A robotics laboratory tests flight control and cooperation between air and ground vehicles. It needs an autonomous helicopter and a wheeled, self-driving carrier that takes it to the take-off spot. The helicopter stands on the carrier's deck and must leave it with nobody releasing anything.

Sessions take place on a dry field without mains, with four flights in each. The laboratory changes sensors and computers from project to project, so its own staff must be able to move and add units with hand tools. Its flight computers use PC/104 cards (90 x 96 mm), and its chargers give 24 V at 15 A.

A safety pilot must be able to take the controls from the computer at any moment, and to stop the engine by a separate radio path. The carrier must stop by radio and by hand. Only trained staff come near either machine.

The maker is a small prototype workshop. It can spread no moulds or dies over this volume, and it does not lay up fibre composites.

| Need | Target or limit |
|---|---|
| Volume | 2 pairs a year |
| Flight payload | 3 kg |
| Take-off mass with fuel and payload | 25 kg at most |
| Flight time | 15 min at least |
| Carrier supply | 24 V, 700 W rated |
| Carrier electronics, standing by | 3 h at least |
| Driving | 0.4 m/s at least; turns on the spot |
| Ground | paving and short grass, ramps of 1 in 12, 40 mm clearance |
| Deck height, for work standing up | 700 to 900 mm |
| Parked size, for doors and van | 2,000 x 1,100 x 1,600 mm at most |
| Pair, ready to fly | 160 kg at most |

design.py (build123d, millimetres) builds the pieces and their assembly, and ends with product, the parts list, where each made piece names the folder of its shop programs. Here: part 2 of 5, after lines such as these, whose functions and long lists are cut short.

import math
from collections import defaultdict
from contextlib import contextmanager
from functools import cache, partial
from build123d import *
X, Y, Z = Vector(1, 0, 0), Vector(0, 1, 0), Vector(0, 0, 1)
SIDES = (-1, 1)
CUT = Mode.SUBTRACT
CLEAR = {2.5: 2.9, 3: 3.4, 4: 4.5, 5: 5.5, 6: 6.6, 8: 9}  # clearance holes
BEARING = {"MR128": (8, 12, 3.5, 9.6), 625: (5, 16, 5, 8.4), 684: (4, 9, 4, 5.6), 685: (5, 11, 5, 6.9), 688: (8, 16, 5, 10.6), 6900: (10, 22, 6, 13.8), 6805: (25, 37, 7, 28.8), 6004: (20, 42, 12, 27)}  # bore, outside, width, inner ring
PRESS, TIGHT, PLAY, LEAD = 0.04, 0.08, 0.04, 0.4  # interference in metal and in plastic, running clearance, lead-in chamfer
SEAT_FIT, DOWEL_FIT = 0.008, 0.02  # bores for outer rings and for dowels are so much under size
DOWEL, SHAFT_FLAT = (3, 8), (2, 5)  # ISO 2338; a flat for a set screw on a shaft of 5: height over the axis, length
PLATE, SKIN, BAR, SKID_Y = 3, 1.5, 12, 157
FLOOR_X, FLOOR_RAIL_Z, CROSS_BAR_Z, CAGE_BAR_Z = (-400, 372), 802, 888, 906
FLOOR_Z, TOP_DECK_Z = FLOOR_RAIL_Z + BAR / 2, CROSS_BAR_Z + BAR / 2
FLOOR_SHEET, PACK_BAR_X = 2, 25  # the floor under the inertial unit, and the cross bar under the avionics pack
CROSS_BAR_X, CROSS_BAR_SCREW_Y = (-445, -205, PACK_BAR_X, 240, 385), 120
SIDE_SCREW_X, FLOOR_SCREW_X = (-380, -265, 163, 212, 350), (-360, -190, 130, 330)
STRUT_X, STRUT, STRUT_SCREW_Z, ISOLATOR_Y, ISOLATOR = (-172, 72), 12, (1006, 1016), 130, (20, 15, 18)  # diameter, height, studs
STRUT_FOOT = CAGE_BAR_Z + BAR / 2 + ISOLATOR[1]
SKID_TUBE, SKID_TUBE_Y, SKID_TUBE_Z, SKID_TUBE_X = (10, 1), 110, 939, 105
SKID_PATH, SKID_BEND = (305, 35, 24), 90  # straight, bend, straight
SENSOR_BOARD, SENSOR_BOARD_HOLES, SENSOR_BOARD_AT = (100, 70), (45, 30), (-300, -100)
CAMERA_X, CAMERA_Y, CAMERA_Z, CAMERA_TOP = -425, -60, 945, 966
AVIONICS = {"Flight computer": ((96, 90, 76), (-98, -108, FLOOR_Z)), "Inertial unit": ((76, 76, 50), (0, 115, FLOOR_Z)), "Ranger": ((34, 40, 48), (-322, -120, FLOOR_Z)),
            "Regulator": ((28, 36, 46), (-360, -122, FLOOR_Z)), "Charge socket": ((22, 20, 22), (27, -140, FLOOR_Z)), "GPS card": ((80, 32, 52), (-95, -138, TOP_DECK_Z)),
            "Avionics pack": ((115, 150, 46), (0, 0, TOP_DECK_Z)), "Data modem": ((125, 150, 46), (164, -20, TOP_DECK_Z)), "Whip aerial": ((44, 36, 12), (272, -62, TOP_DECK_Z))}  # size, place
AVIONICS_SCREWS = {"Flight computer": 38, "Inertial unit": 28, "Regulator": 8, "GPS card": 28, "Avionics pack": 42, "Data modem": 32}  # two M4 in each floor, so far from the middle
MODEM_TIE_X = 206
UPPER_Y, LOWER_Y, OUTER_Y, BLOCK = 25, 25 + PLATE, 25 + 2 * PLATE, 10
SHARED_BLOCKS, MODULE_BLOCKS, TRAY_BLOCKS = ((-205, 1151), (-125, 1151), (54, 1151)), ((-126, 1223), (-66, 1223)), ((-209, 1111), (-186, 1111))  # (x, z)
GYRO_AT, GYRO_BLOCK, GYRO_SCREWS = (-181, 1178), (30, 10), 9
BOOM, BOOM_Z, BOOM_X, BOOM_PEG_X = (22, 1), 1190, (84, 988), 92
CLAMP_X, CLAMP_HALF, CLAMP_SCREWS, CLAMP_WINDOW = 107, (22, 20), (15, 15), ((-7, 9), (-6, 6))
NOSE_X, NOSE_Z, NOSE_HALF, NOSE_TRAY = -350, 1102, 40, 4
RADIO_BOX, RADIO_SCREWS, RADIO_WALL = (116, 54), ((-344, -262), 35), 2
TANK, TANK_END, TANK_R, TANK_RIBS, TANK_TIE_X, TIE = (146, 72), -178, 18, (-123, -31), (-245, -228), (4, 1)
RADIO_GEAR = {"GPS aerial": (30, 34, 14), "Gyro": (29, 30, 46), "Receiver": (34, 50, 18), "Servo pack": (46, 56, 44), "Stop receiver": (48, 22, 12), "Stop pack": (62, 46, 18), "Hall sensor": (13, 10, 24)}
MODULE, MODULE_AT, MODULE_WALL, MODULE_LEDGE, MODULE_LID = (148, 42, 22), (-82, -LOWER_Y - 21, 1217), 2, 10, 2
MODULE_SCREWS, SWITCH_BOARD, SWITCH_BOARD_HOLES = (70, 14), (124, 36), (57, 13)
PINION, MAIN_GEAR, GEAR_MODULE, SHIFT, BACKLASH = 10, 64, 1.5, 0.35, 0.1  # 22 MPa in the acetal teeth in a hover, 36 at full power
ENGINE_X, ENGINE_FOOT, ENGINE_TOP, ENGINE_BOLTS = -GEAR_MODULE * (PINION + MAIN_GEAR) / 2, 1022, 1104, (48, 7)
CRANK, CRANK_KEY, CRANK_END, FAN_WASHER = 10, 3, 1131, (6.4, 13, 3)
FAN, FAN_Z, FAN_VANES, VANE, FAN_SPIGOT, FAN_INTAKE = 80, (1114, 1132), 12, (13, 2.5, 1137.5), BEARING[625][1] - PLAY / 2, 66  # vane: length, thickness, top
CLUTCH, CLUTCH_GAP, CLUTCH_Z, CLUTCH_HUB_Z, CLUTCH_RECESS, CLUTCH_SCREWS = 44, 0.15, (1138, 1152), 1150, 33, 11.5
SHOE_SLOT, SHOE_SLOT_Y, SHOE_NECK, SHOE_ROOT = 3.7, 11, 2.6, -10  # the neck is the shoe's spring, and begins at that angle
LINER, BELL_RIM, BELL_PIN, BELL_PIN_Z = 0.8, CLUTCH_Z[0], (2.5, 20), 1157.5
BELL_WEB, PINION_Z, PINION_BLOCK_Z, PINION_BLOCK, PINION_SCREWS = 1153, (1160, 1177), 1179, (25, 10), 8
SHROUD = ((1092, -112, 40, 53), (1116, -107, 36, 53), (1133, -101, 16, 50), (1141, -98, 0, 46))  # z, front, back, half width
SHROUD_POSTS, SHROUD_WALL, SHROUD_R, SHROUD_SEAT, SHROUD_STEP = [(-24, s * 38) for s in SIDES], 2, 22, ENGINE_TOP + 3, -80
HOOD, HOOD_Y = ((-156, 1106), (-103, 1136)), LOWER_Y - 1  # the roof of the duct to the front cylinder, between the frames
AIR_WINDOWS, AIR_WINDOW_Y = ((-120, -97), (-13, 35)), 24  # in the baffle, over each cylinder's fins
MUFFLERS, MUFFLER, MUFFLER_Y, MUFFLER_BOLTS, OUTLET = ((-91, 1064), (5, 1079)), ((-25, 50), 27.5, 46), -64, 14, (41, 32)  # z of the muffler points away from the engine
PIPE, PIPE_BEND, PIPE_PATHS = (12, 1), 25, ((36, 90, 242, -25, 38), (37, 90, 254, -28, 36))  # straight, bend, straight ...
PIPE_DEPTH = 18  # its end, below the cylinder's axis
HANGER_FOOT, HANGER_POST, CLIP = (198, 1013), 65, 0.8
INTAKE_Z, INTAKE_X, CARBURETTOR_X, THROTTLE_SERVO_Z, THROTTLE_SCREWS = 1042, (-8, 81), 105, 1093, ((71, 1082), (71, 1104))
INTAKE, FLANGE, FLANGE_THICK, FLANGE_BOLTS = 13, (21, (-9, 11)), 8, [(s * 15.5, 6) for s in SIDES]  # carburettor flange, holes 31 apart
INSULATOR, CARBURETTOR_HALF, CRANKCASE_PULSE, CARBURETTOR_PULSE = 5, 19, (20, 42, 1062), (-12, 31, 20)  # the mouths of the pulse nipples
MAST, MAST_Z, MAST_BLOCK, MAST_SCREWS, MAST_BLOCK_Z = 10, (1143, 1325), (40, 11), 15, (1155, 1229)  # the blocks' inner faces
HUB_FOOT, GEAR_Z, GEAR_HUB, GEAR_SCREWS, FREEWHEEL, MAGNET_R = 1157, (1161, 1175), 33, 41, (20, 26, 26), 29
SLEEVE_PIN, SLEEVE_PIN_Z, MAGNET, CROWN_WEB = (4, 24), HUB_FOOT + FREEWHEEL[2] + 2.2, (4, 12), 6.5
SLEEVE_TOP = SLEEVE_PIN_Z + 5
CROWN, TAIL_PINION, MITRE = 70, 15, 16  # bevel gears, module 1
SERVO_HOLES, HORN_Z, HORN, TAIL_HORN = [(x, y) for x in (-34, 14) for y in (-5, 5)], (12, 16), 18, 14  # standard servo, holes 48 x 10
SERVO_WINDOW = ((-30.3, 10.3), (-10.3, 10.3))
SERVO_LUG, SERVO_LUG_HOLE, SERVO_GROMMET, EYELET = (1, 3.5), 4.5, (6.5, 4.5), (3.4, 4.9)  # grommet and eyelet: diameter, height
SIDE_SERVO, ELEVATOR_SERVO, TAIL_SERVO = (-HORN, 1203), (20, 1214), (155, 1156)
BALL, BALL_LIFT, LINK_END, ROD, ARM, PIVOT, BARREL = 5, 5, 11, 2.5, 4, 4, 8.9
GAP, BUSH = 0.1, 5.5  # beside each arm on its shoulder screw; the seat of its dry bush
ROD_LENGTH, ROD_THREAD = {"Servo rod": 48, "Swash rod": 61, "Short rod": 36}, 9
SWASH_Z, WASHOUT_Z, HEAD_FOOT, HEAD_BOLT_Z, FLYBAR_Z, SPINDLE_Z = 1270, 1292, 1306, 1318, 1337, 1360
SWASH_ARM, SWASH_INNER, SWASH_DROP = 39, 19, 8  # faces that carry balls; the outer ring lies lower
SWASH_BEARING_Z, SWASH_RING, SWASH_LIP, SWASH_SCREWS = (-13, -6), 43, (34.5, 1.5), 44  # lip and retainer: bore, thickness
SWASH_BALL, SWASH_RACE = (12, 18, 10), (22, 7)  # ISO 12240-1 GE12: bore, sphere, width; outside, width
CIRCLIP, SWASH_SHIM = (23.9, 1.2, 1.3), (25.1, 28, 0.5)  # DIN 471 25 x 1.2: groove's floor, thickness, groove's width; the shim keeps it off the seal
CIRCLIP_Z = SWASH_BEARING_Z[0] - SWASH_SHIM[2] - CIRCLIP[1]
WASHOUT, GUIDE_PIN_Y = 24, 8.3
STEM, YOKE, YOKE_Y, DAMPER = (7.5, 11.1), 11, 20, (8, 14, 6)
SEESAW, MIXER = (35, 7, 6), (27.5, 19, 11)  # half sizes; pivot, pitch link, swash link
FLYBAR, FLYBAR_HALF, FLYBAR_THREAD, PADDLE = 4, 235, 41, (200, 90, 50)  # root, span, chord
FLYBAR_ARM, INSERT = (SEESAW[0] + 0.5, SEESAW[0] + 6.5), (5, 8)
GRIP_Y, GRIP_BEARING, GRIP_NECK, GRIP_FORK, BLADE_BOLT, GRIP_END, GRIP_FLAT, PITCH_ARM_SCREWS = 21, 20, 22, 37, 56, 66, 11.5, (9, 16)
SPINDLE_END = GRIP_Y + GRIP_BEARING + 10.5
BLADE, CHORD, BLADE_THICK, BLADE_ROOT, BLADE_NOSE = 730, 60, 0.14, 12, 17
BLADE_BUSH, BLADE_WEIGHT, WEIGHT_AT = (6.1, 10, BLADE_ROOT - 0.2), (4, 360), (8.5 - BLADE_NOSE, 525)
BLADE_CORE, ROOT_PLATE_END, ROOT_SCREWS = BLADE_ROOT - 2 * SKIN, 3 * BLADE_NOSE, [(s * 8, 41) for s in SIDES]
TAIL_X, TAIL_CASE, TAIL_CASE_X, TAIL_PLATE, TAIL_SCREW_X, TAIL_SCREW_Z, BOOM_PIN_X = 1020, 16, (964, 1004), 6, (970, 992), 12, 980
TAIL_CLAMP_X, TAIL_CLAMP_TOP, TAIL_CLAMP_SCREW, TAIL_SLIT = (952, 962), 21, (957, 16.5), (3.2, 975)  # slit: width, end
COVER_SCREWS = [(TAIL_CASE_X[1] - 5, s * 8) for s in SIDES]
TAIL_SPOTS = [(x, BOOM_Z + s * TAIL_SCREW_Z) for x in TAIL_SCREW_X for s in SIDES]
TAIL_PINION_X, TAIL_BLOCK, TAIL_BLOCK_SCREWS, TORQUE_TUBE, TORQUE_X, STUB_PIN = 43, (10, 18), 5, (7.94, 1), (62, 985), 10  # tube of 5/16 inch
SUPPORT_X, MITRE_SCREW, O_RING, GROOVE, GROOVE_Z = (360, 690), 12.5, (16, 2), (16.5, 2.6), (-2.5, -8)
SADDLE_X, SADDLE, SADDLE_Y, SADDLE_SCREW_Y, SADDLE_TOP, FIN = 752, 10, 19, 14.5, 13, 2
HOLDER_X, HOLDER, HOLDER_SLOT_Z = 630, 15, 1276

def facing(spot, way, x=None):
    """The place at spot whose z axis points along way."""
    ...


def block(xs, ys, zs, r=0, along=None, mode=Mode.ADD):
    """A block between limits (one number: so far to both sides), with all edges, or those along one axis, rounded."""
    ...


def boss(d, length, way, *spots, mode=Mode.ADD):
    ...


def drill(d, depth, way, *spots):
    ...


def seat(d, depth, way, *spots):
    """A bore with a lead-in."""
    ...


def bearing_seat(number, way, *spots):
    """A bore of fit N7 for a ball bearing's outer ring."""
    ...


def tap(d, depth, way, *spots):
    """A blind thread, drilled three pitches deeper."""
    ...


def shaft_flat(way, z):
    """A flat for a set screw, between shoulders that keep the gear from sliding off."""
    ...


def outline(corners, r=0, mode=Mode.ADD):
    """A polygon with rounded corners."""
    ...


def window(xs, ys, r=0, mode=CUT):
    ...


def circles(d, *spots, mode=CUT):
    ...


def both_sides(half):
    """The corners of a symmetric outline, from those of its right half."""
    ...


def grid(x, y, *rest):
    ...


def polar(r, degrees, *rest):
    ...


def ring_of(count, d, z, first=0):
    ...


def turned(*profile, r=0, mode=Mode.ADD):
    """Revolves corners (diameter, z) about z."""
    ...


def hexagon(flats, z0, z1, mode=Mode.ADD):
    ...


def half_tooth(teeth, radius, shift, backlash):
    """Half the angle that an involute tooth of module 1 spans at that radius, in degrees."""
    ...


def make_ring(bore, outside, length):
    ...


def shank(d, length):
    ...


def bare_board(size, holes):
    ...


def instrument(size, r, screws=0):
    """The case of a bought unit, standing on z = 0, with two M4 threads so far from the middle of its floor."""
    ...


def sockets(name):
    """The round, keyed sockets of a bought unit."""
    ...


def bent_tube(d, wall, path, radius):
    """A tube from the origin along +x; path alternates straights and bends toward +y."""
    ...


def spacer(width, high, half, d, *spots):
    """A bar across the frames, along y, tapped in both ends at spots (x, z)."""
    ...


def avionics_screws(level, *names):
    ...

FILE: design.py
def make_skid_floor():
    with BuildPart() as floor:
        with BuildSketch():
            window(FLOOR_X, (0.5 - SKID_Y, SKID_Y - 0.5), 4, Mode.ADD)
            window((-370, -170), (-70, 110), 15)
            window((90, 340), (-80, 110), 15)
            circles(CLEAR[4], *avionics_screws(FLOOR_Z))
            circles(24, AVIONICS["Ranger"][1][:2])  # the ranger looks down through here
            circles(CLEAR[3], *[(x, s * (SKID_Y - BAR / 2)) for x in FLOOR_SCREW_X for s in SIDES])
        extrude(amount=FLOOR_SHEET)
    return floor.part


def make_top_deck():
    (_, width, _), (_, y, _) = AVIONICS["Data modem"]
    with BuildPart() as deck:
        with BuildSketch():
            window((CROSS_BAR_X[0] - 15, CROSS_BAR_X[-1] + 15), (0.5 - SKID_Y, SKID_Y - 0.5), 4, Mode.ADD)
            window((-385, -220), (-40, 125), 15)
            window((-150, -70), (-100, 100), 15)
            circles(18, *[(x, s * ISOLATOR_Y) for x in STRUT_X for s in SIDES])
            circles(CLEAR[3], *[(x, s * CROSS_BAR_SCREW_Y) for x in CROSS_BAR_X for s in SIDES], *[(CAMERA_X, CAMERA_Y + s * 30) for s in SIDES])
            circles(CLEAR[4], *avionics_screws(TOP_DECK_Z))
            with Locations(*[(MODEM_TIE_X, y + s * (width + 3) / 2) for s in SIDES]):
                SlotCenterToCenter(TIE[0] + 1, 3, mode=CUT)
            with Locations(SENSOR_BOARD_AT):
                circles(CLEAR[3], *grid(*SENSOR_BOARD_HOLES))
        extrude(amount=SKIN)
    return deck.part


def make_sensor_board():
    return bare_board(SENSOR_BOARD, grid(*SENSOR_BOARD_HOLES))


def make_camera_mount():
    foot = TOP_DECK_Z + SKIN
    with BuildPart() as mount:
        with BuildSketch(Plane.XZ):
            outline([(-34, foot), (22, foot), (14, CAMERA_TOP), (-28, CAMERA_TOP)])
        extrude(amount=21, both=True)
        block(10, 36, (foot, foot + PLATE), 4, Axis.Z)
        block(40, 18, (foot + PLATE, CAMERA_Z - 19), mode=CUT)
        block(40, 16, (CAMERA_Z - 16, CAMERA_Z + 16), mode=CUT)
        drill(CLEAR[3], PLATE, Z, *[(0, s * 30, foot) for s in SIDES])
        drill(CLEAR[3], 42, Y, (0, -21, CAMERA_Z))
    return mount.part


def make_camera():
    with BuildPart() as camera:
        block((-30, 14), 16, 15.7, 2)
        boss(15, 50, -X, (-30, 0, 0))
        for s in SIDES:
            drill(3, 7, Y * -s, (0, s * 16, 0))
    return camera.part


def make_flight_computer():
    length, width, high = AVIONICS["Flight computer"][0]
    with BuildPart() as stack:
        block(length / 2 - 2, width / 2 - 2, (0, high))
        for z in range(0, high, 15):
            block(length / 2, width / 2, (z, z + 1))
        drill(4, 10, Z, *pair((0, 0), AVIONICS_SCREWS["Flight computer"]))
        sockets("Flight computer")
    return stack.part


def make_cased_unit(name, r=2):
    with BuildPart() as unit:
        instrument(RADIO_GEAR.get(name) or AVIONICS[name][0], r, AVIONICS_SCREWS.get(name))
        sockets(name)
    return unit.part


def make_modem_tie():
    (_, width, high), (wide, thick) = AVIONICS["Data modem"][0], TIE
    with BuildPart() as band:
        block(wide / 2, width / 2 + thick, (-SKIN - thick, high + thick), thick, Axis.X)
        block(wide, width / 2, (-SKIN, high), mode=CUT)
    return band.part


def make_whip_aerial():
    with BuildPart() as aerial:
        instrument(AVIONICS["Whip aerial"][0], 2)
        boss(9, 26, Z, (6, 0, 0))
        boss(3, 168, Z, (6, 0, 0))
    return aerial.part


def make_nose_aerial():
    with BuildPart() as aerial:
        block((0, 14), 6, (0, 13), 2)
        boss(8, 18, -X, (2, 0, 8))
        boss(2.5, 190, -X, (2, 0, 8))
    return aerial.part


@cache
def make_isolator():
    d, high, stud = ISOLATOR
    with BuildPart() as isolator:
        boss(d, high, Z, (0, 0, 0))
        boss(6, high + 2 * stud, Z, (0, 0, -stud))
    return isolator.part


@cache
def make_strut():
    foot, toe, hip = STRUT_FOOT, ISOLATOR_Y + 10, SKID_TUBE_Z + 12
    with BuildPart() as strut:
        with BuildSketch():
            outline(both_sides([(56, 988), (98, hip - 3), (98, foot), (toe, foot), (toe, foot + 8), (122, foot + 8), (122, hip), (108, hip), (62, 999), (LOWER_Y, 999), (LOWER_Y, 1021)]), 1)
            circles(SKID_TUBE[0] + 0.2, *[(s * SKID_TUBE_Y, SKID_TUBE_Z) for s in SIDES])
        extrude(amount=STRUT)
        for s in SIDES:
            tap(3, 11, X * -s, *[(s * LOWER_Y, z, STRUT / 2) for z in STRUT_SCREW_Z])
            drill(CLEAR[6], 8, Y, (s * ISOLATOR_Y, foot, STRUT / 2))
            drill(4, 12, X * s, (s * SKID_TUBE_Y, SKID_TUBE_Z, STRUT / 2))
    return strut.part


@cache
def make_skid_tube():
    return bent_tube(*SKID_TUBE, SKID_PATH, SKID_BEND)


# Helicopter: airframe

def servo_cutout(spot, turn=0):
    with Locations(Location(spot, turn)):
        window(*SERVO_WINDOW)
        circles(2.5, *SERVO_HOLES)


def pair(spot, apart):
    return [(spot[0] + s * apart, spot[1]) for s in SIDES]


MAST_DOWELS = [(0, z + s * MAST_BLOCK[1] / 2) for z, s in zip(MAST_BLOCK_Z, SIDES)]
PINION_DOWEL, TAIL_DOWEL = (ENGINE_X, PINION_BLOCK_Z + PINION_BLOCK[1] / 2), (TAIL_PINION_X + TAIL_BLOCK[0] / 2, BOOM_Z)
BEARING_BLOCKS = {**{f"Mast block-{k}": (spot, pair(spot, MAST_SCREWS)) for k, spot in enumerate(MAST_DOWELS, 1)}, "Pinion block-1": (PINION_DOWEL, pair(PINION_DOWEL, PINION_SCREWS)),
                  "Tail drive block-1": (TAIL_DOWEL, [(TAIL_DOWEL[0], BOOM_Z + s * TAIL_BLOCK_SCREWS) for s in SIDES])}  # the dowel that sets the gears' mesh, and the screws
SHARED_SPOTS = [*SHARED_BLOCKS, *pair(MAST_DOWELS[0], MAST_SCREWS)]
GYRO_SPOTS = pair((GYRO_AT[0], GYRO_AT[1] - GYRO_BLOCK[1] / 2), GYRO_SCREWS)
UPPER_SPOTS = [*[spot for _, spots in BEARING_BLOCKS.values() for spot in spots if spot not in SHARED_SPOTS], *GYRO_SPOTS]
LOWER_SPOTS = [*TRAY_BLOCKS, *[(x, z) for x in STRUT_X for z in STRUT_SCREW_Z]]
CLAMP_SPOTS = [(CLAMP_X + x, BOOM_Z + z) for x, z in grid(*CLAMP_SCREWS)]
BEARER_SPOTS = pair((ENGINE_X, ENGINE_FOOT - BAR / 2), ENGINE_BOLTS[0])


@cache
def make_upper_frame():
    with BuildPart() as frame:
        with BuildSketch():
            outline([(-219, 1144), (62, 1144), (62, 1167), (131, 1168), (131, 1213), (32, 1246), (-20, 1246), (-30, 1232), (-148, 1232), (-148, 1192), (-160, 1179), (-203, 1179), (-219, 1166)], 3)
            outline(both_sides([(46, 1159), (46, 1177), (31, 1177), (31, 1186)]), 2, CUT)  # the gears reach through
            outline([(-90, 1166), (-58, 1166), (-58, 1176), (-74, 1176), (-74, 1190), (-82, 1190)], 2, CUT)
            outline([(61, 1214), (108, 1214), (61, 1230)], 1, CUT)
            circles(18, (-138, 1177), (-110, 1177))
            with Locations((CLAMP_X, BOOM_Z)):
                window(*CLAMP_WINDOW, 2)
            servo_cutout(SIDE_SERVO)
            servo_cutout(ELEVATOR_SERVO, 180)
            circles(CLEAR[3], *SHARED_SPOTS, *UPPER_SPOTS, *MODULE_BLOCKS, *CLAMP_SPOTS)
            circles(DOWEL[0], *MAST_DOWELS, PINION_DOWEL, TAIL_DOWEL)
        extrude(amount=PLATE)
    return frame.part


@cache
def make_lower_frame():
    with BuildPart() as frame:
        with BuildSketch():
            outline([(-190, 1000), (82, 1000), (80, 1100), (101, 1166), (50, 1166), (48, 1158), (-219, 1158), (-219, 1104), (-177, 1104), (-177, 1022)], 3)
            outline([(-118, 1026), (60, 1026), (60, 1108), (44, 1122), (6, 1143), (-102, 1143), (-118, 1092)], 3, CUT)
            outline([(66, 1160), (84, 1160), (69, 1128)], 1.5, CUT)
            circles(CLEAR[3], *SHARED_SPOTS, *LOWER_SPOTS, *THROTTLE_SCREWS)
            circles(CLEAR[5], *BEARER_SPOTS)
        extrude(amount=PLATE)
    return frame.part


@cache
def make_frame_block():
    with BuildPart() as bar:
        spacer(BLOCK, BLOCK, UPPER_Y, 3)
    return bar.part


@cache
def make_tray_block():
    with BuildPart() as bar:
        spacer(BLOCK, BLOCK, LOWER_Y, 3)
        Hole(CLEAR[3] / 2)
    return bar.part


def make_gyro_block():
    with BuildPart() as bar:
        spacer(*GYRO_BLOCK, UPPER_Y, 3, *pair((0, 0), GYRO_SCREWS))
    return bar.part


@cache
def make_engine_bearer():
    with BuildPart() as bar:
        spacer(BAR, BAR, LOWER_Y, 5)
        drill(CLEAR[5], BAR, Z, *[(0, s * ENGINE_BOLTS[1], -BAR / 2) for s in SIDES])
    return bar.part


def bearing_block(size, number, spots):
    """A block between the upper frames with a bearing seat in its top."""
    with BuildPart() as bar:
        spacer(*size, UPPER_Y, 3, *spots)
        for s in SIDES:
            drill(DOWEL[0] - DOWEL_FIT, DOWEL[1] - PLATE + 1.5, Y * -s, (0, s * UPPER_Y, 0))
        Hole(BEARING[number][1] / 2 - 1.5)
        bearing_seat(number, -Z, (0, 0, size[1] / 2))
    return bar.part


@cache
def make_mast_block():
    return bearing_block(MAST_BLOCK, 6900, pair((0, 0), MAST_SCREWS))


def make_pinion_block():
    return bearing_block(PINION_BLOCK, 688, pair((0, 0), PINION_SCREWS))


def make_tail_drive_block():
    return bearing_block(TAIL_BLOCK[::-1], 685, pair((0, 0), TAIL_BLOCK_SCREWS))


RADIO_SPOTS = [(x, s * RADIO_SCREWS[1]) for x in RADIO_SCREWS[0] for s in SIDES]


def make_nose_tray():
    with BuildPart() as tray:
        with BuildSketch():
            outline([(x, y) for y, x in both_sides([(NOSE_HALF, NOSE_X), (NOSE_HALF, -221), (LOWER_Y - 0.5, -221), (LOWER_Y - 0.5, TANK_END)])], 3)
            circles(3, *[(x, 0) for x, _ in TRAY_BLOCKS], *RADIO_SPOTS)
        extrude(amount=NOSE_TRAY)
    return tray.part


def make_radio_box():
    (length, high), wall = RADIO_BOX, RADIO_WALL
    with BuildPart() as box:
        block((NOSE_X, NOSE_X + length), NOSE_HALF, (0, high), 3, Axis.Z)
        fillet(box.edges().group_by(Axis.Z)[-1], 2)
        block((NOSE_X + wall, NOSE_X + length), NOSE_HALF - wall, (0, high - wall), mode=CUT)
        boss(9, high - wall, Z, *RADIO_SPOTS)
        drill(CLEAR[3], high, Z, *RADIO_SPOTS)
        drill(6.4, high, Z, *[(*spot, 4) for spot in RADIO_SPOTS])
        block((TANK_TIE_X[0] - 3, TANK_TIE_X[0] + 3), NOSE_HALF, (0, 2), mode=CUT)  # the tank's tie passes here
    return box.part


def make_fuel_tank():
    length, high = TANK
    with BuildPart() as tank:
        for wall, mode in ((0, Mode.ADD), (1.5, CUT)):
            block((wall - length, -wall), NOSE_HALF - wall, high / 2 - wall, TANK_R - wall, mode=mode)
        with BuildSketch(*[Plane.YZ.offset(x) for x in TANK_RIBS]):
            window((-NOSE_HALF - 1, NOSE_HALF + 1), (-high / 2 - 1, high / 2 - 0.5), TANK_R, Mode.ADD)
            RectangleRounded(2 * NOSE_HALF - 2, high - 2, TANK_R - 1, mode=CUT)
        extrude(amount=2, both=True)
        with Locations(facing((2 - length, 0, 0), -X)):
            Cone(28, 25, 14)
        boss(50, 19, -X, (-length - 5, 0, 0))
        boss(5, 8, -Z, (-42, -16, 1.5 - high / 2))  # outlet
        drill(3, 10, -Z, (-42, -16, 3 - high / 2))
    return tank.part


@cache
def make_tank_tie():
    with BuildPart() as band:
        with BuildSketch(Plane.YZ):
            for out, mode in ((TIE[1], Mode.ADD), (0, CUT)):
                with BuildSketch(mode=Mode.PRIVATE) as loop:
                    window((-NOSE_HALF - out, NOSE_HALF + out), (-TANK[1] - out, NOSE_TRAY + out), mode=Mode.ADD)
                    fillet(loop.vertices().group_by(Axis.Y)[0], TANK_R + out)
                add(loop.sketch, mode=mode)
        extrude(amount=TIE[0] / 2, both=True)
    return band.part


def make_module_case():
    length, width, high = MODULE
    with BuildPart() as case:
        block(length / 2, width / 2, (0, high))
        block(SWITCH_BOARD[0] / 2 + 3, width / 2 - MODULE_WALL, (MODULE_LEDGE, high), 3.5, Axis.Z, CUT)
        block(SWITCH_BOARD_HOLES[0] - 6, width / 2 - MODULE_WALL, (MODULE_WALL, high), 3.5, Axis.Z, CUT)
        tap(3, 8, -Z, *grid(*MODULE_SCREWS, high))
        drill(3, MODULE_LEDGE, Z, *grid(*SWITCH_BOARD_HOLES, 0))
        drill(CLEAR[3], width, Y, *[(x - MODULE_AT[0], -width / 2, z - MODULE_AT[2]) for x, z in MODULE_BLOCKS])
        drill(2.5, MODULE_WALL + 1, Y, *[(x + s * 12 - MODULE_AT[0], -width / 2, z - MODULE_AT[2]) for x, z in MODULE_BLOCKS for s in SIDES])  # small holes beside the screws
        drill(6.5, 1.8, -Y, (UPPER_SPOTS[0][0] - MODULE_AT[0], width / 2, UPPER_SPOTS[0][1] - MODULE_AT[2]))  # clears a screw head
    return case.part


def make_module_lid():
    with BuildPart() as lid:
        with BuildSketch():
            RectangleRounded(*MODULE[:2], 2)
            window((-52, 52), (5, 17), 2)  # the plugs stand in these
            window((-50, -38), (-14, -1), 2)
            circles(CLEAR[3], *grid(*MODULE_SCREWS))
        extrude(amount=MODULE_LID)
    return lid.part


def make_switch_board():  # hands the servos from the pilot to the computer
    return bare_board(SWITCH_BOARD, grid(*SWITCH_BOARD_HOLES))


# Helicopter: engine and clutch

def make_engine():
    with BuildPart() as engine:
        turned((0, 972), (78, 972), (84, 978), (84, 997), (50, 997), (50, 1028), (76, 1028), (76, ENGINE_TOP), (0, ENGINE_TOP))  # starter and crankcase
        block(ENGINE_BOLTS[0] + 6, 14, (ENGINE_FOOT, ENGINE_FOOT + 10), 4, Axis.Z)
        block(20, (40, 52), (980, 990), 3)  # starter handle
        for (x, z), s in zip(MUFFLERS, SIDES):
            x -= ENGINE_X
            boss(38, 100, X * s, (0, 0, z))
            for fin in range(44, 100, 8):
                block((s * fin, s * (fin + 2.5)), 26, (z - 23, z + 23))
            boss(14, 112, X * s, (0, 0, z))  # plug cap
            block((x - 10, x + 10), (MUFFLER_Y, 0), (z - 20, z + 12 if s > 0 else z + 20))  # exhaust port
            boss(11, -MUFFLER_Y, Y, (x, MUFFLER_Y, z + MUFFLER_BOLTS))
            drill(13, 45, Y, (x, MUFFLER_Y, z))
            drill(5, 12, Y, *[(x, MUFFLER_Y, z + e * MUFFLER_BOLTS) for e in SIDES])
        port = INTAKE_X[0] - ENGINE_X
        block((0, port), FLANGE[0], (ENGINE_FOOT + 8, INTAKE_Z + FLANGE[1][1]))
        drill(INTAKE, port, X, (0, 0, INTAKE_Z))
        drill(4, 10, -X, *[(port, y, INTAKE_Z + z) for y, z in FLANGE_BOLTS])
        posts = [(x - ENGINE_X, y, SHROUD_SEAT - SKIN) for x, y in SHROUD_POSTS]
        with BuildSketch(Plane.XY.offset(SHROUD_SEAT - SKIN)):  # lugs for the shroud
            for x, y, _ in posts:
                SlotArc(Edge.make_line((x / 2, y / 2), (x, y)), 12)
        extrude(amount=-12)
        boss(5, 20, -Y, CRANKCASE_PULSE)
        drill(2, CRANKCASE_PULSE[1], -Y, CRANKCASE_PULSE)
        drill(4, 9, -Z, *posts)
        drill(5, 10, Z, *grid(*ENGINE_BOLTS, ENGINE_FOOT))
        drill(15.1, 110, -Z, (0, 0, ENGINE_TOP))
        drill(50.4, 40.2, Z, (0, 0, 1049.9))
    return engine.part


def make_crankshaft():
    with BuildPart() as crank:
        turned((0, 996), (15, 996), (15, 1050), (50, 1050), (50, 1090), (15, 1090), (15, FAN_Z[0]), (CRANK - 0.02, FAN_Z[0]), (CRANK - 0.02, CRANK_END), (0, CRANK_END))
        block(CRANK_KEY / 2, (0, CRANK / 2 + 1.2), (FAN_Z[0], CRANK_END - 3))
        drill(6, 12, -Z, (0, 0, CRANK_END))
    return crank.part


def make_fan():  # its spigot centres the clutch and carries the pilot bearing
    (low, high), (length, thick, top) = FAN_Z, VANE
    face, spigot, end = CLUTCH_Z[0], FAN_SPIGOT, CLUTCH_HUB_Z - BEARING[625][2]
    with BuildPart() as fan:
        turned((CRANK, low), (FAN, low), (FAN, low + 3), (32, low + 3), (32, face), (spigot, face), (spigot, end - LEAD), (spigot - 2 * LEAD, end), (13.4, end), (13.4, high), (CRANK, high))
        with BuildSketch(Plane.XY.offset(low)):
            with PolarLocations((FAN - length - 1) / 2, FAN_VANES):
                SlotOverall(length, thick)
        extrude(amount=top - low)
        block(CRANK_KEY / 2, (0, CRANK / 2 + 1.4), FAN_Z, mode=CUT)
        tap(4, 10, -Z, *ring_of(2, 2 * CLUTCH_SCREWS, face))
    return fan.part


def make_shroud():
    foot, top, ((nose, knee), (neck, roof)) = SHROUD[0][0], SHROUD[-1][0], HOOD
    with BuildPart() as shroud:
        for wall, mode in ((0, Mode.ADD), (SHROUD_WALL, CUT)):
            for z, front, back, half in SHROUD:
                with BuildSketch(Plane.XY.offset(z - wall * (z > 1120) - 0.1 * wall * (z == foot))):
                    window((front + wall, back - wall), (wall - half, half - wall), SHROUD_R - wall, Mode.ADD)
            loft(mode=mode)
            with BuildSketch(Plane.XZ):
                outline([(SHROUD_STEP, foot - wall), (nose + wall, foot - wall), (nose + wall, knee - 0.6 * wall), (neck + 0.3 * wall, roof - wall), (SHROUD_STEP, roof - wall)])
            extrude(amount=HOOD_Y - wall, both=True, mode=mode)
        block((SHROUD_STEP, 60), 70, (foot - 1, SHROUD_SEAT), mode=CUT)
        boss(11, top - SHROUD_SEAT - 0.5, Z, *[(*spot, SHROUD_SEAT) for spot in SHROUD_POSTS])
        drill(CLEAR[4], 4, Z, *[(*spot, SHROUD_SEAT) for spot in SHROUD_POSTS])
        drill(8.2, 40, Z, *[(*spot, SHROUD_SEAT + 3) for spot in SHROUD_POSTS])
        drill(FAN_INTAKE, 6, -Z, (ENGINE_X, 0, top + 1))
    return shroud.part


def make_baffle():  # shuts the shroud from below, so that the air leaves through the fins
    _, front, back, half = SHROUD[0]
    with BuildPart() as baffle:
        with BuildSketch() as plan:
            window((SHROUD_STEP + 0.5, back + 1), (-half - 1, half + 1), mode=Mode.ADD)
            fillet(plan.vertices().group_by(Axis.X)[-1], SHROUD_R)
            window((front + 5, 0), (2.5 - half, half - 2.5), SHROUD_R - SHROUD_WALL, Mode.ADD)
            for xs in AIR_WINDOWS:
                window(xs, (-AIR_WINDOW_Y, AIR_WINDOW_Y), 3)
            circles(20, (ENGINE_X, 0))
            circles(CLEAR[4], *SHROUD_POSTS)
        extrude(amount=SKIN)
    return baffle.part


def make_clutch():  # two leading shoes on sprung necks: they bite at 4,000 rpm, and pass 7 N m at 10,200 with a friction of 0.3
    low, high = CLUTCH_Z
    r = CLUTCH / 2 - CLUTCH_GAP - SHOE_NECK - SHOE_SLOT / 2
    heel = math.degrees(math.asin(SHOE_SLOT_Y / r))
    with BuildPart() as clutch:
        boss(CLUTCH - 2 * CLUTCH_GAP, high - low, Z, (0, 0, low))
        with BuildSketch(mode=Mode.PRIVATE) as slot:
            SlotArc(Edge.make_three_point_arc(polar(r, SHOE_ROOT), polar(r, heel / 2), polar(r, heel)), SHOE_SLOT)
            window((-CLUTCH / 2, polar(r, heel)[0]), (SHOE_SLOT_Y - SHOE_SLOT / 2, SHOE_SLOT_Y + SHOE_SLOT / 2), mode=Mode.ADD)
        with BuildSketch(Plane.XY.offset(low)):
            with PolarLocations(0, 2):
                add(slot.sketch)
        extrude(amount=high - low, dir=Z, mode=CUT)
        drill(CLUTCH_RECESS, high - CLUTCH_HUB_Z, -Z, (0, 0, high))
        seat(BEARING[625][1] - SEAT_FIT, CLUTCH_HUB_Z - low, -Z, (0, 0, CLUTCH_HUB_Z))  # one bore for the fan's spigot and the pilot bearing
        drill(CLEAR[4], high - low, Z, *ring_of(2, 2 * CLUTCH_SCREWS, low))
    return clutch.part


def make_clutch_bell():
    bore, top = CLUTCH + 2 * LINER, PINION_Z[0]
    with BuildPart() as bell:
        turned((bore, BELL_RIM), (bore + 3, BELL_RIM), (bore + 3, BELL_WEB + 3), (22, BELL_WEB + 3), (22, top), (0, top), (0, BELL_WEB), (bore, BELL_WEB))
        seat(12, 10, -Z, (0, 0, top))
        drill(BELL_PIN[0], 24, Y, (0, -12, BELL_PIN_Z))
    return bell.part


def spur_teeth(teeth, shift, z0, z1):
    root, tip = teeth / 2 + shift - 1.25, teeth / 2 + shift + 1
    radii = [root + (tip - root) * f for f in (0.12, 0.35, 0.55, 0.8, 1)]
    flank = [(GEAR_MODULE * r, half_tooth(teeth, r, shift, BACKLASH / GEAR_MODULE)) for r in radii]
    foot = half_tooth(teeth, root, shift, BACKLASH / GEAR_MODULE) + math.degrees(0.22 / root)
    pitch, root, tip = 360 / teeth, GEAR_MODULE * root, GEAR_MODULE * tip
    with BuildLine(mode=Mode.PRIVATE) as tooth:
        for s in SIDES:
            Spline(*[polar(r, s * half) for r, half in flank])
        Line(polar(tip, -flank[-1][1]), polar(tip, flank[-1][1]))
        Polyline(polar(*flank[0]), polar(root, foot), polar(root, pitch - foot), polar(flank[0][0], pitch - flank[0][1]))
    rim = Wire([edge.rotate(Axis.Z, k * pitch) for k in range(teeth) for edge in tooth.edges()])
    extrude(Pos(0, 0, z0) * Face(rim), z1 - z0, dir=Z)


def make_pinion():
    (low, high), pilot, end = PINION_Z, CLUTCH_HUB_Z, PINION_BLOCK_Z + 6
    with BuildPart() as pinion:
        turned((0, pilot - 5.5), (4.2, pilot - 5.5), (5, pilot - 5), (5, pilot), (6.8, pilot), (6.8, BELL_WEB), (11.2, BELL_WEB), (12 + PRESS, BELL_WEB + LEAD), (12 + PRESS, low), (10, high),
               (10, PINION_BLOCK_Z), (8, PINION_BLOCK_Z), (8, end - LEAD), (7.2, end), (0, end))
        spur_teeth(PINION, SHIFT, low, high)
        drill(BELL_PIN[0], 24, Y, (0, -12, BELL_PIN_Z))
    return pinion.part


@cache
def make_muffler():
    (left, right), half, deep = MUFFLER
    bolts = [(0, s * MUFFLER_BOLTS, 0) for s in SIDES]
    with BuildPart() as muffler:
        for wall, mode in ((0, Mode.ADD), (1, CUT)):
            block((left + wall, right - wall), half - wall, (wall, deep - wall), 6 - wall, mode=mode)
        boss(15, deep, Z, *bolts)
        boss(16, 14, Y, (OUTLET[0], -half - 2, OUTLET[1]))
        drill(CLEAR[5], deep, Z, *bolts)
        drill(12, 6, -Z, *[(x, y, deep) for x, y, _ in bolts])
        drill(12, 2, Z, (0, 0, 0))
        drill(PIPE[0] + 0.2, half + 2 - PIPE_DEPTH, Y, (OUTLET[0], -half - 2, OUTLET[1]))
        drill(PIPE[0] - 2, 16, Y, (OUTLET[0], -half - 2, OUTLET[1]))
    return muffler.part


def make_front_pipe():
    return bent_tube(*PIPE, PIPE_PATHS[0], PIPE_BEND)


def make_rear_pipe():
    return bent_tube(*PIPE, PIPE_PATHS[1], PIPE_BEND)


def make_hanger_post():
    with BuildPart() as post:
        boss(8, HANGER_POST, Z, (0, 0, 0))
        tap(3, 11, Z, (0, 0, 0))
        tap(3, 11, -Z, (0, 0, HANGER_POST))
    return post.part


def make_pipe_hanger():
    ends = CLAMP_SPOTS[0], HANGER_FOOT
    with BuildPart() as hanger:
        with BuildSketch():
            SlotArc(Edge.make_line(*ends), 10)
            circles(CLEAR[3], *ends)
        extrude(amount=FIN, dir=Z)
    return hanger.part


def make_pipe_clip():
    eyes = [(-5, -k * (PIPE[0] + 2), 1) for k in (1, 2)]
    with BuildPart() as clip:
        boss(PIPE[0] + CLIP, 10, X, *eyes)
        block(5, (eyes[1][1], 5), (0, CLIP))
        drill(PIPE[0], 10, X, *eyes)
        Hole(CLEAR[3] / 2)
    return clip.part


def make_manifold():  # both flanges are set in liquid gasket
    (front, back), (wide, (low, high)) = INTAKE_X, FLANGE
    half = [(wide, front), (wide, front + FLANGE_THICK), (-low, front + FLANGE_THICK), (-low, back - FLANGE_THICK), (wide, back - FLANGE_THICK), (wide, back)]
    with BuildPart() as manifold:
        with BuildSketch(Plane.XY.offset(low)) as plan:
            outline([(x, y) for y, x in both_sides(half)])
            fillet([v for v in plan.vertices() if abs(v.Y) < wide], 2.7)
        extrude(amount=high - low)
        drill(INTAKE, back - front, X, (front, 0, 0))
        drill(CLEAR[4], FLANGE_THICK, X, *[(front, *spot) for spot in FLANGE_BOLTS])
        drill(5, FLANGE_THICK, -X, *[(back, *spot) for spot in FLANGE_BOLTS])
    return manifold.part


def make_insulator():  # keeps the engine's heat from the carburettor
    wide, heights = FLANGE
    with BuildPart() as plate:
        with BuildSketch():
            window((-wide, wide), heights, 2, Mode.ADD)
            circles(INTAKE, (0, 0))
            circles(CLEAR[5], *FLANGE_BOLTS)
        extrude(amount=INSULATOR)
    return plate.part


THROTTLE_Y = OUTER_Y + PLATE + HORN_Z[1]

def make_carburettor():
    with BuildPart() as body:
        block(CARBURETTOR_HALF, FLANGE[0], (-12, 34), 3, Axis.X)
        boss(12, THROTTLE_Y - 8, Y, (0, 0, 0))
        boss(6, 12, -Y, (-8, -18, 14), (6, -18, 14))  # needles
        boss(5, 14, -Z, (6, -6, -11))  # fuel inlet
        drill(2, 24, Z, (6, -6, -25))
        boss(5, 12, -Y, CARBURETTOR_PULSE)  # the crankcase's pulses work its fuel pump
        drill(2, 14, -Y, CARBURETTOR_PULSE)
        drill(5.1, THROTTLE_Y + 10, Y, (0, -10, 0))
        drill(INTAKE, 40, X, (-20, 0, 0))
        drill(CLEAR[5], 40, X, *[(-20, *spot) for spot in FLANGE_BOLTS])
    return body.part


def make_air_filter():
    with BuildPart() as cap:
        boss(46, 22, X, (19, 0, 15))
        fillet(cap.edges().group_by(Axis.X)[-1], 8)
        drill(12, 22, X, *[(19, *spot) for spot in FLANGE_BOLTS])
    return cap.part


def make_throttle_lever():
    with BuildPart() as lever:
        boss(5, THROTTLE_Y + 9.9, Z, (0, 0, -9.9))
        boss(12.6, 1, Vector(polar(1, 45)), polar(-0.5, 45))  # butterfly
        block((-4, HORN + 4), 4, (THROTTLE_Y - ARM, THROTTLE_Y), 3, Axis.Z)
        drill(2, ARM, -Z, (HORN, 0, THROTTLE_Y))
    return lever.part


# Helicopter: mast and gears

def make_mast():
    low, high = MAST_Z
    with BuildPart() as mast:
        boss(MAST - 0.01, high - low, Z, (0, 0, low))
        chamfer(mast.edges().filter_by(GeomType.CIRCLE), LEAD)
        drill(SLEEVE_PIN[0] - DOWEL_FIT, MAST, Y, (0, -MAST / 2, SLEEVE_PIN_Z))
        drill(4.1, MAST, Y, (0, -MAST / 2, HEAD_BOLT_Z))
    return mast.part


def make_freewheel_sleeve():
    foot, top, d = MAST_BLOCK_Z[0], SLEEVE_TOP, FREEWHEEL[0]
    with BuildPart() as sleeve:
        turned((MAST, foot), (13.5, foot), (13.5, foot + 0.8), (d + 8, foot + 0.8), (d + 8, HUB_FOOT), (d, HUB_FOOT), (d, top - LEAD), (d - 2 * LEAD, top), (MAST, top))
        drill(SLEEVE_PIN[0] + 0.1, d, Y, (0, -d / 2, SLEEVE_PIN_Z))
    return sleeve.part


def make_gear_hub():
    top = HUB_FOOT + FREEWHEEL[2]
    with BuildPart() as hub:
        turned((0, HUB_FOOT), (GEAR_SCREWS + 7, HUB_FOOT), (GEAR_SCREWS + 7, GEAR_Z[0]), (GEAR_HUB - PLAY, GEAR_Z[0]), (GEAR_HUB - PLAY, top - LEAD), (GEAR_HUB - 1, top), (0, top))
        seat(FREEWHEEL[1] - PRESS, FREEWHEEL[2], -Z, (0, 0, top))
        drill(3, GEAR_Z[0] - HUB_FOOT, Z, *ring_of(4, GEAR_SCREWS, HUB_FOOT, 45))
    return hub.part


def make_main_gear():
    low, high = GEAR_Z
    with BuildPart() as gear:
        spur_teeth(MAIN_GEAR, -SHIFT, low, high)
        drill(GEAR_HUB, high - low, Z, (0, 0, low))
        drill(3.1, high - low, Z, *ring_of(4, GEAR_SCREWS, low, 45))
        drill(MAGNET[0] + 0.1, MAGNET[1], -Z, *ring_of(2, 2 * MAGNET_R, high, 90))  # the crown wheel shuts the magnets in
    return gear.part


def bevel_teeth(teeth, mate, face, first=0):
    """The toothed cone of a bevel gear whose apex is the origin and whose back is toward +z."""
    cone, length = math.atan2(teeth, mate), math.hypot(teeth, mate) / 2
    virtual, inner = teeth / math.cos(cone), 1 - face / length
    flank = [polar(r, half_tooth(virtual, r, 0, 0.14)) for r in (virtual / 2 + h for h in (-1.35, -0.45, 0, 0.45, 0.9))]

    def on_back_cone(r, across=0):
        return Vector(teeth / 2 + (r - virtual / 2) * math.cos(cone), across, mate / 2 - (r - virtual / 2) * math.sin(cone))

    heel = [on_back_cone(r, across) for across, r in both_sides([(across, r) for r, across in flank])]
    root = on_back_cone(virtual / 2 - 1.2)
    back = root.Z + 0.6
    turned((0, inner * root.Z), (2 * inner * root.X, inner * root.Z), (2 * root.X, root.Z), (2 * root.X, back), (0, back))
    small, large = ([p * f for p in heel] for f in (inner + 0.005, 0.995))
    sides = [[small[k - 1], small[k], large[k], large[k - 1]] for k in range(len(heel))]
    with PolarLocations(0, teeth, first):
        add(Solid(Shell([Face(Wire.make_polygon(corners)) for corners in (small, large, *sides)])))


def make_crown_wheel():
    back = BOOM_Z - GEAR_Z[1]
    with BuildPart() as wheel:
        turned((GEAR_HUB, 9), (68, 9), (68, back), (GEAR_HUB, back))
        bevel_teeth(CROWN, TAIL_PINION, 6)
        drill(GEAR_SCREWS + 9, back - CROWN_WEB, Z, (0, 0, 0))
        drill(GEAR_HUB, back, Z, (0, 0, 0))
        drill(3.1, back, Z, *ring_of(4, GEAR_SCREWS, 0, 45))
    return wheel.part


@cache
def make_bevel_pinion(teeth, mate, face, back, first):  # first: the angle from its set screw to a tooth
    with BuildPart() as gear:
        bevel_teeth(teeth, mate, face, first)
        turned((0, mate / 2 + 0.5), (12, mate / 2 + 0.5), (12, back - 0.5), (6.8, back - 0.5), (6.8, back), (0, back))
        drill(5, back, Z, (0, 0, 0))
        drill(3, 7, X, (0, 0, back - 3.5))
    return gear.part


def make_mast_spacer():  # passes the lift from the pinned sleeve into the upper bearing
    return make_ring(MAST + 0.1, 13.5, MAST_BLOCK_Z[1] - SLEEVE_TOP)


# Helicopter: servos and links

@cache
def make_servo():
    with BuildPart() as case:
        block((-30, 10), 10, (-26.5, 9.5), 1, Axis.Z)
        block((-37.5, 17.5), 10, SERVO_LUG, 1.5, Axis.Z)
        boss(13, 11.5, Z, (0, 0, 0))
        drill(SERVO_LUG_HOLE, SERVO_LUG[1], Z, *SERVO_HOLES)
        drill(6, 8, Z, (0, 0, 4))
    return case.part


@cache
def make_servo_grommet():
    (d, top), (low, high) = SERVO_GROMMET, SERVO_LUG
    with BuildPart() as grommet:
        turned((EYELET[0], 0), (d, 0), (d, low), (SERVO_LUG_HOLE, low), (SERVO_LUG_HOLE, high), (d, high), (d, top), (EYELET[0], top))
    return grommet.part


@cache
def make_servo_eyelet():  # the screw is tightened on it, and leaves the rubber soft
    (d, top), neck = EYELET, SERVO_GROMMET[1]
    with BuildPart() as eyelet:
        turned((2.6, 0), (d, 0), (d, neck), (6, neck), (6, top), (2.6, top))
    return eyelet.part


@cache
def make_servo_output():  # 25-tooth spline
    with BuildPart() as output:
        boss(5.9, HORN_Z[1] - 5.1, Z, (0, 0, 4.1))
        drill(3, 7, -Z, (0, 0, HORN_Z[1] - 1))
    return output.part


@cache
def make_horn(reach, hole):
    low, half = HORN_Z[0], max(3.5, hole / 2 + 1.5)
    with BuildPart() as horn:
        boss(10, ARM, Z, (0, 0, low))
        block((0, reach + half), half, HORN_Z, half - 0.5, Axis.Z)
        drill(5.9, ARM - 1, Z, (0, 0, low))
        drill(CLEAR[3], ARM, Z, (0, 0, low))
        drill(hole, ARM, Z, (reach, 0, low))
    return horn.part


@cache
def make_link_ball(lift=BALL_LIFT):
    with BuildPart() as ball:
        turned((0, lift), (2.2, lift), (2.2 + 0.2 * (lift - BALL_LIFT), 1), (4, 1), (4, 0), *shank(2, 3.5))  # a longer neck tapers
        with Locations((0, 0, lift)):
            Sphere(BALL / 2)
    return ball.part


@cache
def make_link_end():
    with BuildPart() as end:
        Cylinder(3.7, 2.6)
        boss(4.4, LINK_END - 3.2, X, (3.2, 0, 0))
        Sphere(BALL / 2 + 0.03, mode=CUT)
        drill(ROD, 7, -X, (LINK_END, 0, 0))
    return end.part


@cache
def make_pivot_screw(top=ARM + 2 * GAP):
    with BuildPart() as screw:
        turned((0, top + 1.8), (6, top + 1.8), (6, top), (PIVOT - PLAY, top), (PIVOT - PLAY, 0), *shank(3, 3.5))
        hexagon(2, top + 0.3, top + 2, CUT)
    return screw.part


@cache
def make_link_barrel():
    with BuildPart() as barrel:
        boss(6, BARREL + 3, -Z, (0, 0, 0))
        tap(3, 4.5, -Z, (0, 0, 0))
        drill(ROD, 6, X, (-3, 0, -BARREL))
    return barrel.part


def make_servo_rod():
    return make_ring(0, ROD, ROD_LENGTH["Servo rod"])


def make_swash_rod():
    return make_ring(0, ROD, ROD_LENGTH["Swash rod"])


def make_short_rod():
    return make_ring(0, ROD, ROD_LENGTH["Short rod"])


# Helicopter: rotor head

def make_swash_ball():  # a dry bush in its bore slides on the mast
    bore, sphere, width = SWASH_BALL
    with BuildPart() as ball:
        Sphere(sphere / 2)
        Cylinder(sphere, width, mode=Mode.INTERSECT)
        Hole(bore / 2)
    return ball.part


def make_swash_race():
    with BuildPart() as race:
        Cylinder(SWASH_RACE[0] / 2, SWASH_RACE[1])
        Sphere(SWASH_BALL[1] / 2 + PLAY, mode=CUT)
    return race.part


def make_inner_swash():
    d, spigot, shoulder, (floor, _, groove) = 2 * SWASH_INNER, BEARING[6805][0], SWASH_BEARING_Z[1], CIRCLIP
    race, top, foot = SWASH_RACE[0] - PRESS, SWASH_RACE[1] / 2, CIRCLIP_Z - 1.8
    with BuildPart() as ring:
        turned((20, foot), (spigot - 2 * LEAD, foot), (spigot, foot + LEAD), (spigot, shoulder), (28, shoulder), (28, -3), (d, -3), (d, top), (race + 2 * LEAD, top), (race, top - LEAD), (race, -top), (20, -top))
        turned((floor, CIRCLIP_Z), (spigot, CIRCLIP_Z), (spigot, CIRCLIP_Z + groove), (floor, CIRCLIP_Z + groove), mode=CUT)
        for way in (X, Y, -X, -Y):
            tap(2, 4.5, -way, way * SWASH_INNER)
    return ring.part


def make_circlip():  # holds the swashplate's bearing on the inner ring
    floor, thick, _ = CIRCLIP
    with BuildPart() as clip:
        with BuildSketch():
            circles(floor + 4.8, (0, 0.6), mode=Mode.ADD)
            window((-6, 6), (-floor / 2 - 3.6, 0), 1.5, Mode.ADD)
            window((-2, 2), (-floor, 0))
            circles(floor, (0, 0))
            circles(2, *pair((0, -floor / 2 - 1.6), 4))
        extrude(amount=thick)
    return clip.part


def swash_outline(arms):
    """The outer ring with its four lugs, and with or without its three arms."""
    r = SWASH_RING / 2
    with BuildSketch(mode=Mode.PRIVATE) as star:
        Circle(r)
        circles(7, *ring_of(4, SWASH_SCREWS, 0, 45), mode=Mode.ADD)
        if arms:
            window((-4, 4), (-SWASH_ARM, SWASH_ARM), mode=Mode.ADD)
            window((0, SWASH_ARM), (-4, 4), mode=Mode.ADD)
        fillet([v for v in star.vertices() if abs(math.hypot(v.X, v.Y) - r) < 0.01 and min(abs(v.X), abs(v.Y)) > 1], 3.2)
        circles(SWASH_LIP[0], (0, 0))
    return star.sketch


def make_outer_swash():  # its bearing lies between its lip and the retainer
    low, high = SWASH_BEARING_Z[0], BEARING[6805][2] + SWASH_LIP[1]
    with BuildPart() as ring:
        extrude(Pos(0, 0, low) * swash_outline(True), high, dir=Z)
        bearing_seat(6805, Z, (0, 0, low))
        drill(3, high, Z, *ring_of(4, SWASH_SCREWS, low, 45))
        for way in (X, Y, -Y):
            tap(2, 4.5, -way, way * SWASH_ARM - Z * SWASH_DROP)
    return ring.part


def make_swash_retainer():
    with BuildPart() as ring:
        extrude(swash_outline(False), SWASH_LIP[1], dir=Z)
        drill(CLEAR[3], SWASH_LIP[1], Z, *ring_of(4, SWASH_SCREWS, 0, 45))
    return ring.part


def make_washout_slider():
    with BuildPart() as slider:
        block(BARREL, 11, 5)
        Hole((MAST + 0.05) / 2)
        drill(2.1, 10, Z, *[(0, s * GUIDE_PIN_Y, -5) for s in SIDES])
        drill(3, 2 * BARREL, X, (-BARREL, 0, 0))
    return slider.part


@cache
def make_washout_arm():
    with BuildPart() as arm:
        block((-WASHOUT - 4.5, WASHOUT), 4.5, (0, ARM), 2, Axis.Z)
        drill(BUSH, ARM, Z, (0, 0, 0), (-WASHOUT, 0, 0))
        tap(2, 4.5, -X, (WASHOUT, 0, ARM / 2))
    return arm.part


def make_head_block():
    with BuildPart() as head:
        neck = SPINDLE_Z - YOKE + 1
        block(*STEM, (HEAD_FOOT, SPINDLE_Z))
        block(YOKE, YOKE_Y, (neck, SPINDLE_Z + YOKE))
        fillet([e for e in head.edges().filter_by(Axis.X) if abs(e.center().Z - neck) + abs(abs(e.center().Y) - STEM[1]) < 0.1], 4.2)
        block(YOKE, SEESAW[1] + GAP, (FLYBAR_Z - 10.5, FLYBAR_Z + 10.5), 2.2, Axis.X, CUT)
        drill(MAST, FLYBAR_Z - HEAD_FOOT, Z, (0, 0, HEAD_FOOT))
        drill(9.5, 2 * YOKE_Y, Y, (0, -YOKE_Y, SPINDLE_Z))
        drill(BUSH, 2 * YOKE_Y, Y, (0, -YOKE_Y, FLYBAR_Z))
        drill(4.1, 2 * YOKE_Y, Y, (0, -YOKE_Y, HEAD_BOLT_Z))
        drill(3, YOKE, Z, (0, 0, SPINDLE_Z))
        for s in SIDES:
            seat(*DAMPER[1:], Y * -s, (0, s * YOKE_Y, SPINDLE_Z))
            drill(2 - DOWEL_FIT, 7.5, Z, (0, s * GUIDE_PIN_Y, HEAD_FOOT))
    return head.part


def make_head_button():
    with BuildPart() as button:
        turned((CLEAR[3], 0), (26, 0), (26, 1), (16, 3), (CLEAR[3], 3))
    return button.part


def make_seesaw():
    length, width, _ = SEESAW
    with BuildPart() as seesaw:
        block(*SEESAW)
        drill(6, 2 * length, X, (-length, 0, 0))
        drill(3, 2 * width, Y, (0, -width, 0))
        for s in SIDES:
            bearing_seat(684, X * -s, (s * length, 0, 0))
            drill(3, width, Y * -s, (s * MIXER[0], 0, 0))
    return seesaw.part


def make_flybar():
    return make_ring(0, FLYBAR, 2 * FLYBAR_HALF)


@cache
def make_flybar_arm():
    near, far = FLYBAR_ARM
    with BuildPart() as arm:
        with BuildSketch():
            outline([(near, -6.5), (far, -6.5), (far, 14), (far - 10, WASHOUT), (-4, WASHOUT), (-4, WASHOUT - 4.5), (near - 6.5, WASHOUT - 4.5), (near, 13)], 1)
        extrude(amount=6)
        drill(FLYBAR + 0.05, far - near, X, (near, 0, 3))
        drill(3, 6.5, -Y, ((near + far) / 2, 0, 3))
        drill(2, 4.5, -Y, (0, WASHOUT, 3))
    return arm.part


def aerofoil(chord, thick, nose):
    """A symmetric NACA section with its nose at x = -nose and a trailing edge 1 thick."""
    def half(u):
        return 5 * thick * chord * (0.2969 * u ** 0.5 - 0.126 * u - 0.3516 * u ** 2 + 0.2843 * u ** 3 - 0.1036 * u ** 4) + 0.5 * u

    with BuildSketch(mode=Mode.PRIVATE) as section:
        with BuildLine():
            for s in SIDES:
                Spline(*[(chord * u - nose, s * half(u)) for u in ((k / 10) ** 2 for k in range(11))])
            Line((chord - nose, -half(1)), (chord - nose, half(1)))
        make_face()
    return section.sketch


@cache
def make_paddle():
    _, span, chord = PADDLE
    with BuildPart() as paddle:
        extrude(aerofoil(chord, 0.16, 14), span, dir=Z)
        drill(INSERT[0] - TIGHT, INSERT[1], Z, (0, 0, 0))
        drill(FLYBAR + 0.3, FLYBAR_HALF - PADDLE[0] + 2, Z, (0, 0, 0))
    return paddle.part


@cache
def make_paddle_insert():
    d, length = INSERT
    with BuildPart() as insert:
        turned((FLYBAR, 0), (d, 0), (d, -length), (FLYBAR, -length))
    return insert.part


@cache
def make_mixing_arm():
    pivot, *balls = MIXER
    with BuildPart() as arm:
        with BuildSketch():
            outline([(x, y) for y, x in both_sides([(2.7, balls[1] - pivot - 2.6), (4.7, 4.4)])], 2.5)
            circles(BUSH, (0, 0))
            circles(2, *[(x - pivot, 0) for x in balls])
        extrude(amount=ARM)
    return arm.part


def make_spindle():
    with BuildPart() as spindle:
        Cylinder(7.99 / 2, 2 * SPINDLE_END)
        chamfer(spindle.edges().filter_by(GeomType.CIRCLE), 0.3)
        for s in SIDES:
            tap(5, 13, Z * -s, (0, 0, s * SPINDLE_END))
    return spindle.part


@cache
def make_blade_grip():
    with BuildPart() as grip:
        turned((12, 0), (23, 0), (23, GRIP_NECK), (26, 30), (26, GRIP_END - 3), (22, GRIP_END), (12, GRIP_END))
        bearing_seat(688, Z, (0, 0, 0))
        drill(BEARING[688][1] - SEAT_FIT, GRIP_END, Z, (0, 0, GRIP_BEARING))
        block(15, BLADE_ROOT / 2, (GRIP_FORK, GRIP_END), mode=CUT)
        for s in SIDES:
            block(15, (s * GRIP_FLAT, s * 15), (GRIP_NECK, GRIP_END), mode=CUT)
        block((GRIP_FLAT - 1, 15), 15, (0, GRIP_NECK - 1), mode=CUT)  # seat of the pitch arm
        drill(3, 12, X, *[(0, 0, z) for z in PITCH_ARM_SCREWS])
        drill(BLADE_BUSH[0], 30, Y, (0, -15, BLADE_BOLT))
    return grip.part


@cache
def make_pitch_arm():
    foot = GRIP_FLAT - 1
    with BuildPart() as arm:
        with BuildSketch():
            outline([(foot, 0), (MIXER[1] + 3.5, 0), (MIXER[1] + 3.5, 5), (foot + 4, 5), (foot + 4, 20.5), (foot, 20.5)], 1.4)
        extrude(amount=8)
        drill(CLEAR[3], 4, X, *[(foot, z, 4) for z in PITCH_ARM_SCREWS])
        drill(2, 5, Y, (MIXER[1], 0, 4))
    return arm.part


@cache
def make_main_blade():
    nose, root, (bar, length) = BLADE_NOSE, BLADE_CORE, BLADE_WEIGHT
    with BuildPart() as whole:
        extrude(Plane.XZ.offset(nose) * aerofoil(CHORD, BLADE_THICK, nose), BLADE + nose, dir=Y)
        with BuildSketch(Plane.YZ):
            outline([(y, z) for z, y in both_sides([(root / 2, -nose), (root / 2, ROOT_PLATE_END), (0.4, 6 * nose)])])
        extrude(amount=nose, both=True)
        with BuildSketch():
            Circle(nose)
            outline([(-nose, 0), (nose, 0), (nose, ROOT_PLATE_END), (CHORD - nose, 7 * nose), (CHORD - nose, BLADE), (-nose, BLADE)])
        extrude(amount=root, both=True, mode=Mode.INTERSECT)
        Hole(BLADE_BUSH[1] / 2 + 0.1)
        drill(CLEAR[3], root, Z, *[(*spot, -root / 2) for spot in ROOT_SCREWS])
        with BuildSketch(Plane.XY.offset(-bar / 2)):  # open at one face, filled flush with epoxy over the weight
            with Locations(WEIGHT_AT):
                SlotCenterToCenter(length, bar + 0.2, rotation=90)
        extrude(amount=root, mode=CUT)
    return whole.part


@cache
def make_blade_weight():  # brings the blade's balance to a third of the chord, against flutter
    bar, length = BLADE_WEIGHT
    with BuildPart() as weight:
        Box(bar, length, bar)
    return weight.part


@cache
def make_root_plate():  # one on each face takes the blade's 3.1 kN of pull out of the wood, at 0.75 MPa in the epoxy
    with BuildPart() as plate:
        with BuildSketch():
            Circle(BLADE_NOSE)
            window((-BLADE_NOSE, BLADE_NOSE), (0, ROOT_PLATE_END), mode=Mode.ADD)
            circles(BLADE_BUSH[1] + 0.1, (0, 0))
            circles(CLEAR[3], *ROOT_SCREWS)
        extrude(amount=SKIN)
    return plate.part


def make_blade_bush():  # passes the pull from the root plates to the bolt's plain shank
    return make_ring(*BLADE_BUSH)


def make_blade_holder():
    with BuildPart() as holder:
        with BuildSketch():
            outline(both_sides([(24, 1168), (24, 1225), (85, 1255), (85, 1303)]), 6)
            circles(BOOM[0] - 3, (0, BOOM_Z))
            window((-8, 8), (1160, BOOM_Z))
            for s in SIDES:
                window((s * 30, s * 100), (HOLDER_SLOT_Z - 3.5, HOLDER_SLOT_Z + 3.5), 3)
        extrude(amount=HOLDER)
    return holder.part


# Helicopter: tail

def make_boom():
    d, wall = BOOM
    with BuildPart() as boom:
        boss(d, BOOM_X[1] - BOOM_X[0], X, (BOOM_X[0], 0, 0))
        drill(d - 2 * wall, BOOM_X[1], X, (0, 0, 0))
        drill(4.2, d, Y, (BOOM_PEG_X, -d / 2, 0))
        drill(3.1, d, Z, (BOOM_PIN_X, 0, 0))
    return boom.part


@cache
def make_boom_clamp():
    with BuildPart() as half:
        with BuildSketch(Plane.XY.offset(0.4)):
            RectangleRounded(2 * CLAMP_HALF[0], 2 * CLAMP_HALF[1], 3)
            circles(CLEAR[3], *grid(*CLAMP_SCREWS))
            window(*CLAMP_WINDOW, 2)
        extrude(amount=UPPER_Y - 0.4)
        drill(BOOM[0], 60, X, (-30, 0, 0))
        boss(3.8, 3, Z, (BOOM_PEG_X - CLAMP_X, 0, BOOM[0] / 2 - 2))  # keeps the boom from twisting
    return half.part


def make_torque_tube():
    (d, wall), (front, back) = TORQUE_TUBE, TORQUE_X
    with BuildPart() as tube:
        boss(d, back - front, X, (front, 0, 0))
        drill(d - 2 * wall, back, X, (0, 0, 0))
        drill(2, d, Y, (front + STUB_PIN, -d / 2, 0), (back - STUB_PIN, -d / 2, 0))
    return tube.part


@cache
def make_drive_stub():
    with BuildPart() as stub:
        turned((0, -18), (5, -18), (5.8, -17.6), (5.8, 0), (6.8, 0), (6.8, 14), (4.99, 14), (4.99, 29.6), (4.2, 30), (0, 30))
        drill(2, 8, X, (-4, 0, -STUB_PIN))
        shaft_flat(Y, TAIL_X - MITRE_SCREW - TORQUE_X[1])
    return stub.part


@cache
def make_bearing_holder():  # rides in the boom on two O-rings
    d, (floor, wide) = BOOM[0] - 2 * BOOM[1] - 0.4, GROOVE
    with BuildPart() as holder:
        turned((13, -11), (d, -11), (d, 5), (13, 5))
        for z in GROOVE_Z:
            turned((floor, z - wide / 2), (d, z - wide / 2), (d, z + wide / 2), (floor, z + wide / 2), mode=CUT)
        bearing_seat(688, -Z, (0, 0, 5))
    return holder.part


@cache
def make_o_ring():  # stretched onto the floor of its groove
    with BuildPart() as ring:
        Torus((GROOVE[0] + O_RING[1]) / 2, O_RING[1] / 2)
    return ring.part


def make_tail_case():  # its slit nose is drawn shut on the boom
    (front, ear), back, (slit, end), (x, z) = TAIL_CLAMP_X, TAIL_CASE_X[1], TAIL_SLIT, TAIL_CLAMP_SCREW
    with BuildPart() as case:
        with BuildSketch(Plane.XZ) as side:
            outline([(front, -TAIL_CASE), (back, -TAIL_CASE), (back, TAIL_CASE), (ear, TAIL_CASE), (ear, TAIL_CLAMP_TOP), (front, TAIL_CLAMP_TOP)])
            fillet(side.vertices().sort_by_distance((ear, TAIL_CASE))[0], 4.2)
        extrude(amount=TAIL_CASE, both=True)
        seat(BOOM[0] + 0.05, BOOM_X[1] - front, X, (front, 0, 0))
        bearing_seat(685, -X, (back, 0, 0))
        drill(9, back - front, X, (front, 0, 0))
        with BuildSketch():
            with Locations((front, 0)):
                SlotOverall(2 * (end - front), slit)
        extrude(amount=TAIL_CLAMP_TOP, mode=CUT)
        drill(CLEAR[3], TAIL_CASE, Y, (x, 0, z))
        drill(3, TAIL_CASE, -Y, (x, 0, z))
        drill(3, TAIL_CASE, Z, (BOOM_PIN_X, 0, 0))
        tap(3, 6, -Z, *[(*spot, TAIL_CASE) for spot in COVER_SCREWS])
        for s in SIDES:
            tap(3, 9, Y * -s, *[(x, s * TAIL_CASE, z - BOOM_Z) for x, z in TAIL_SPOTS])
    return case.part
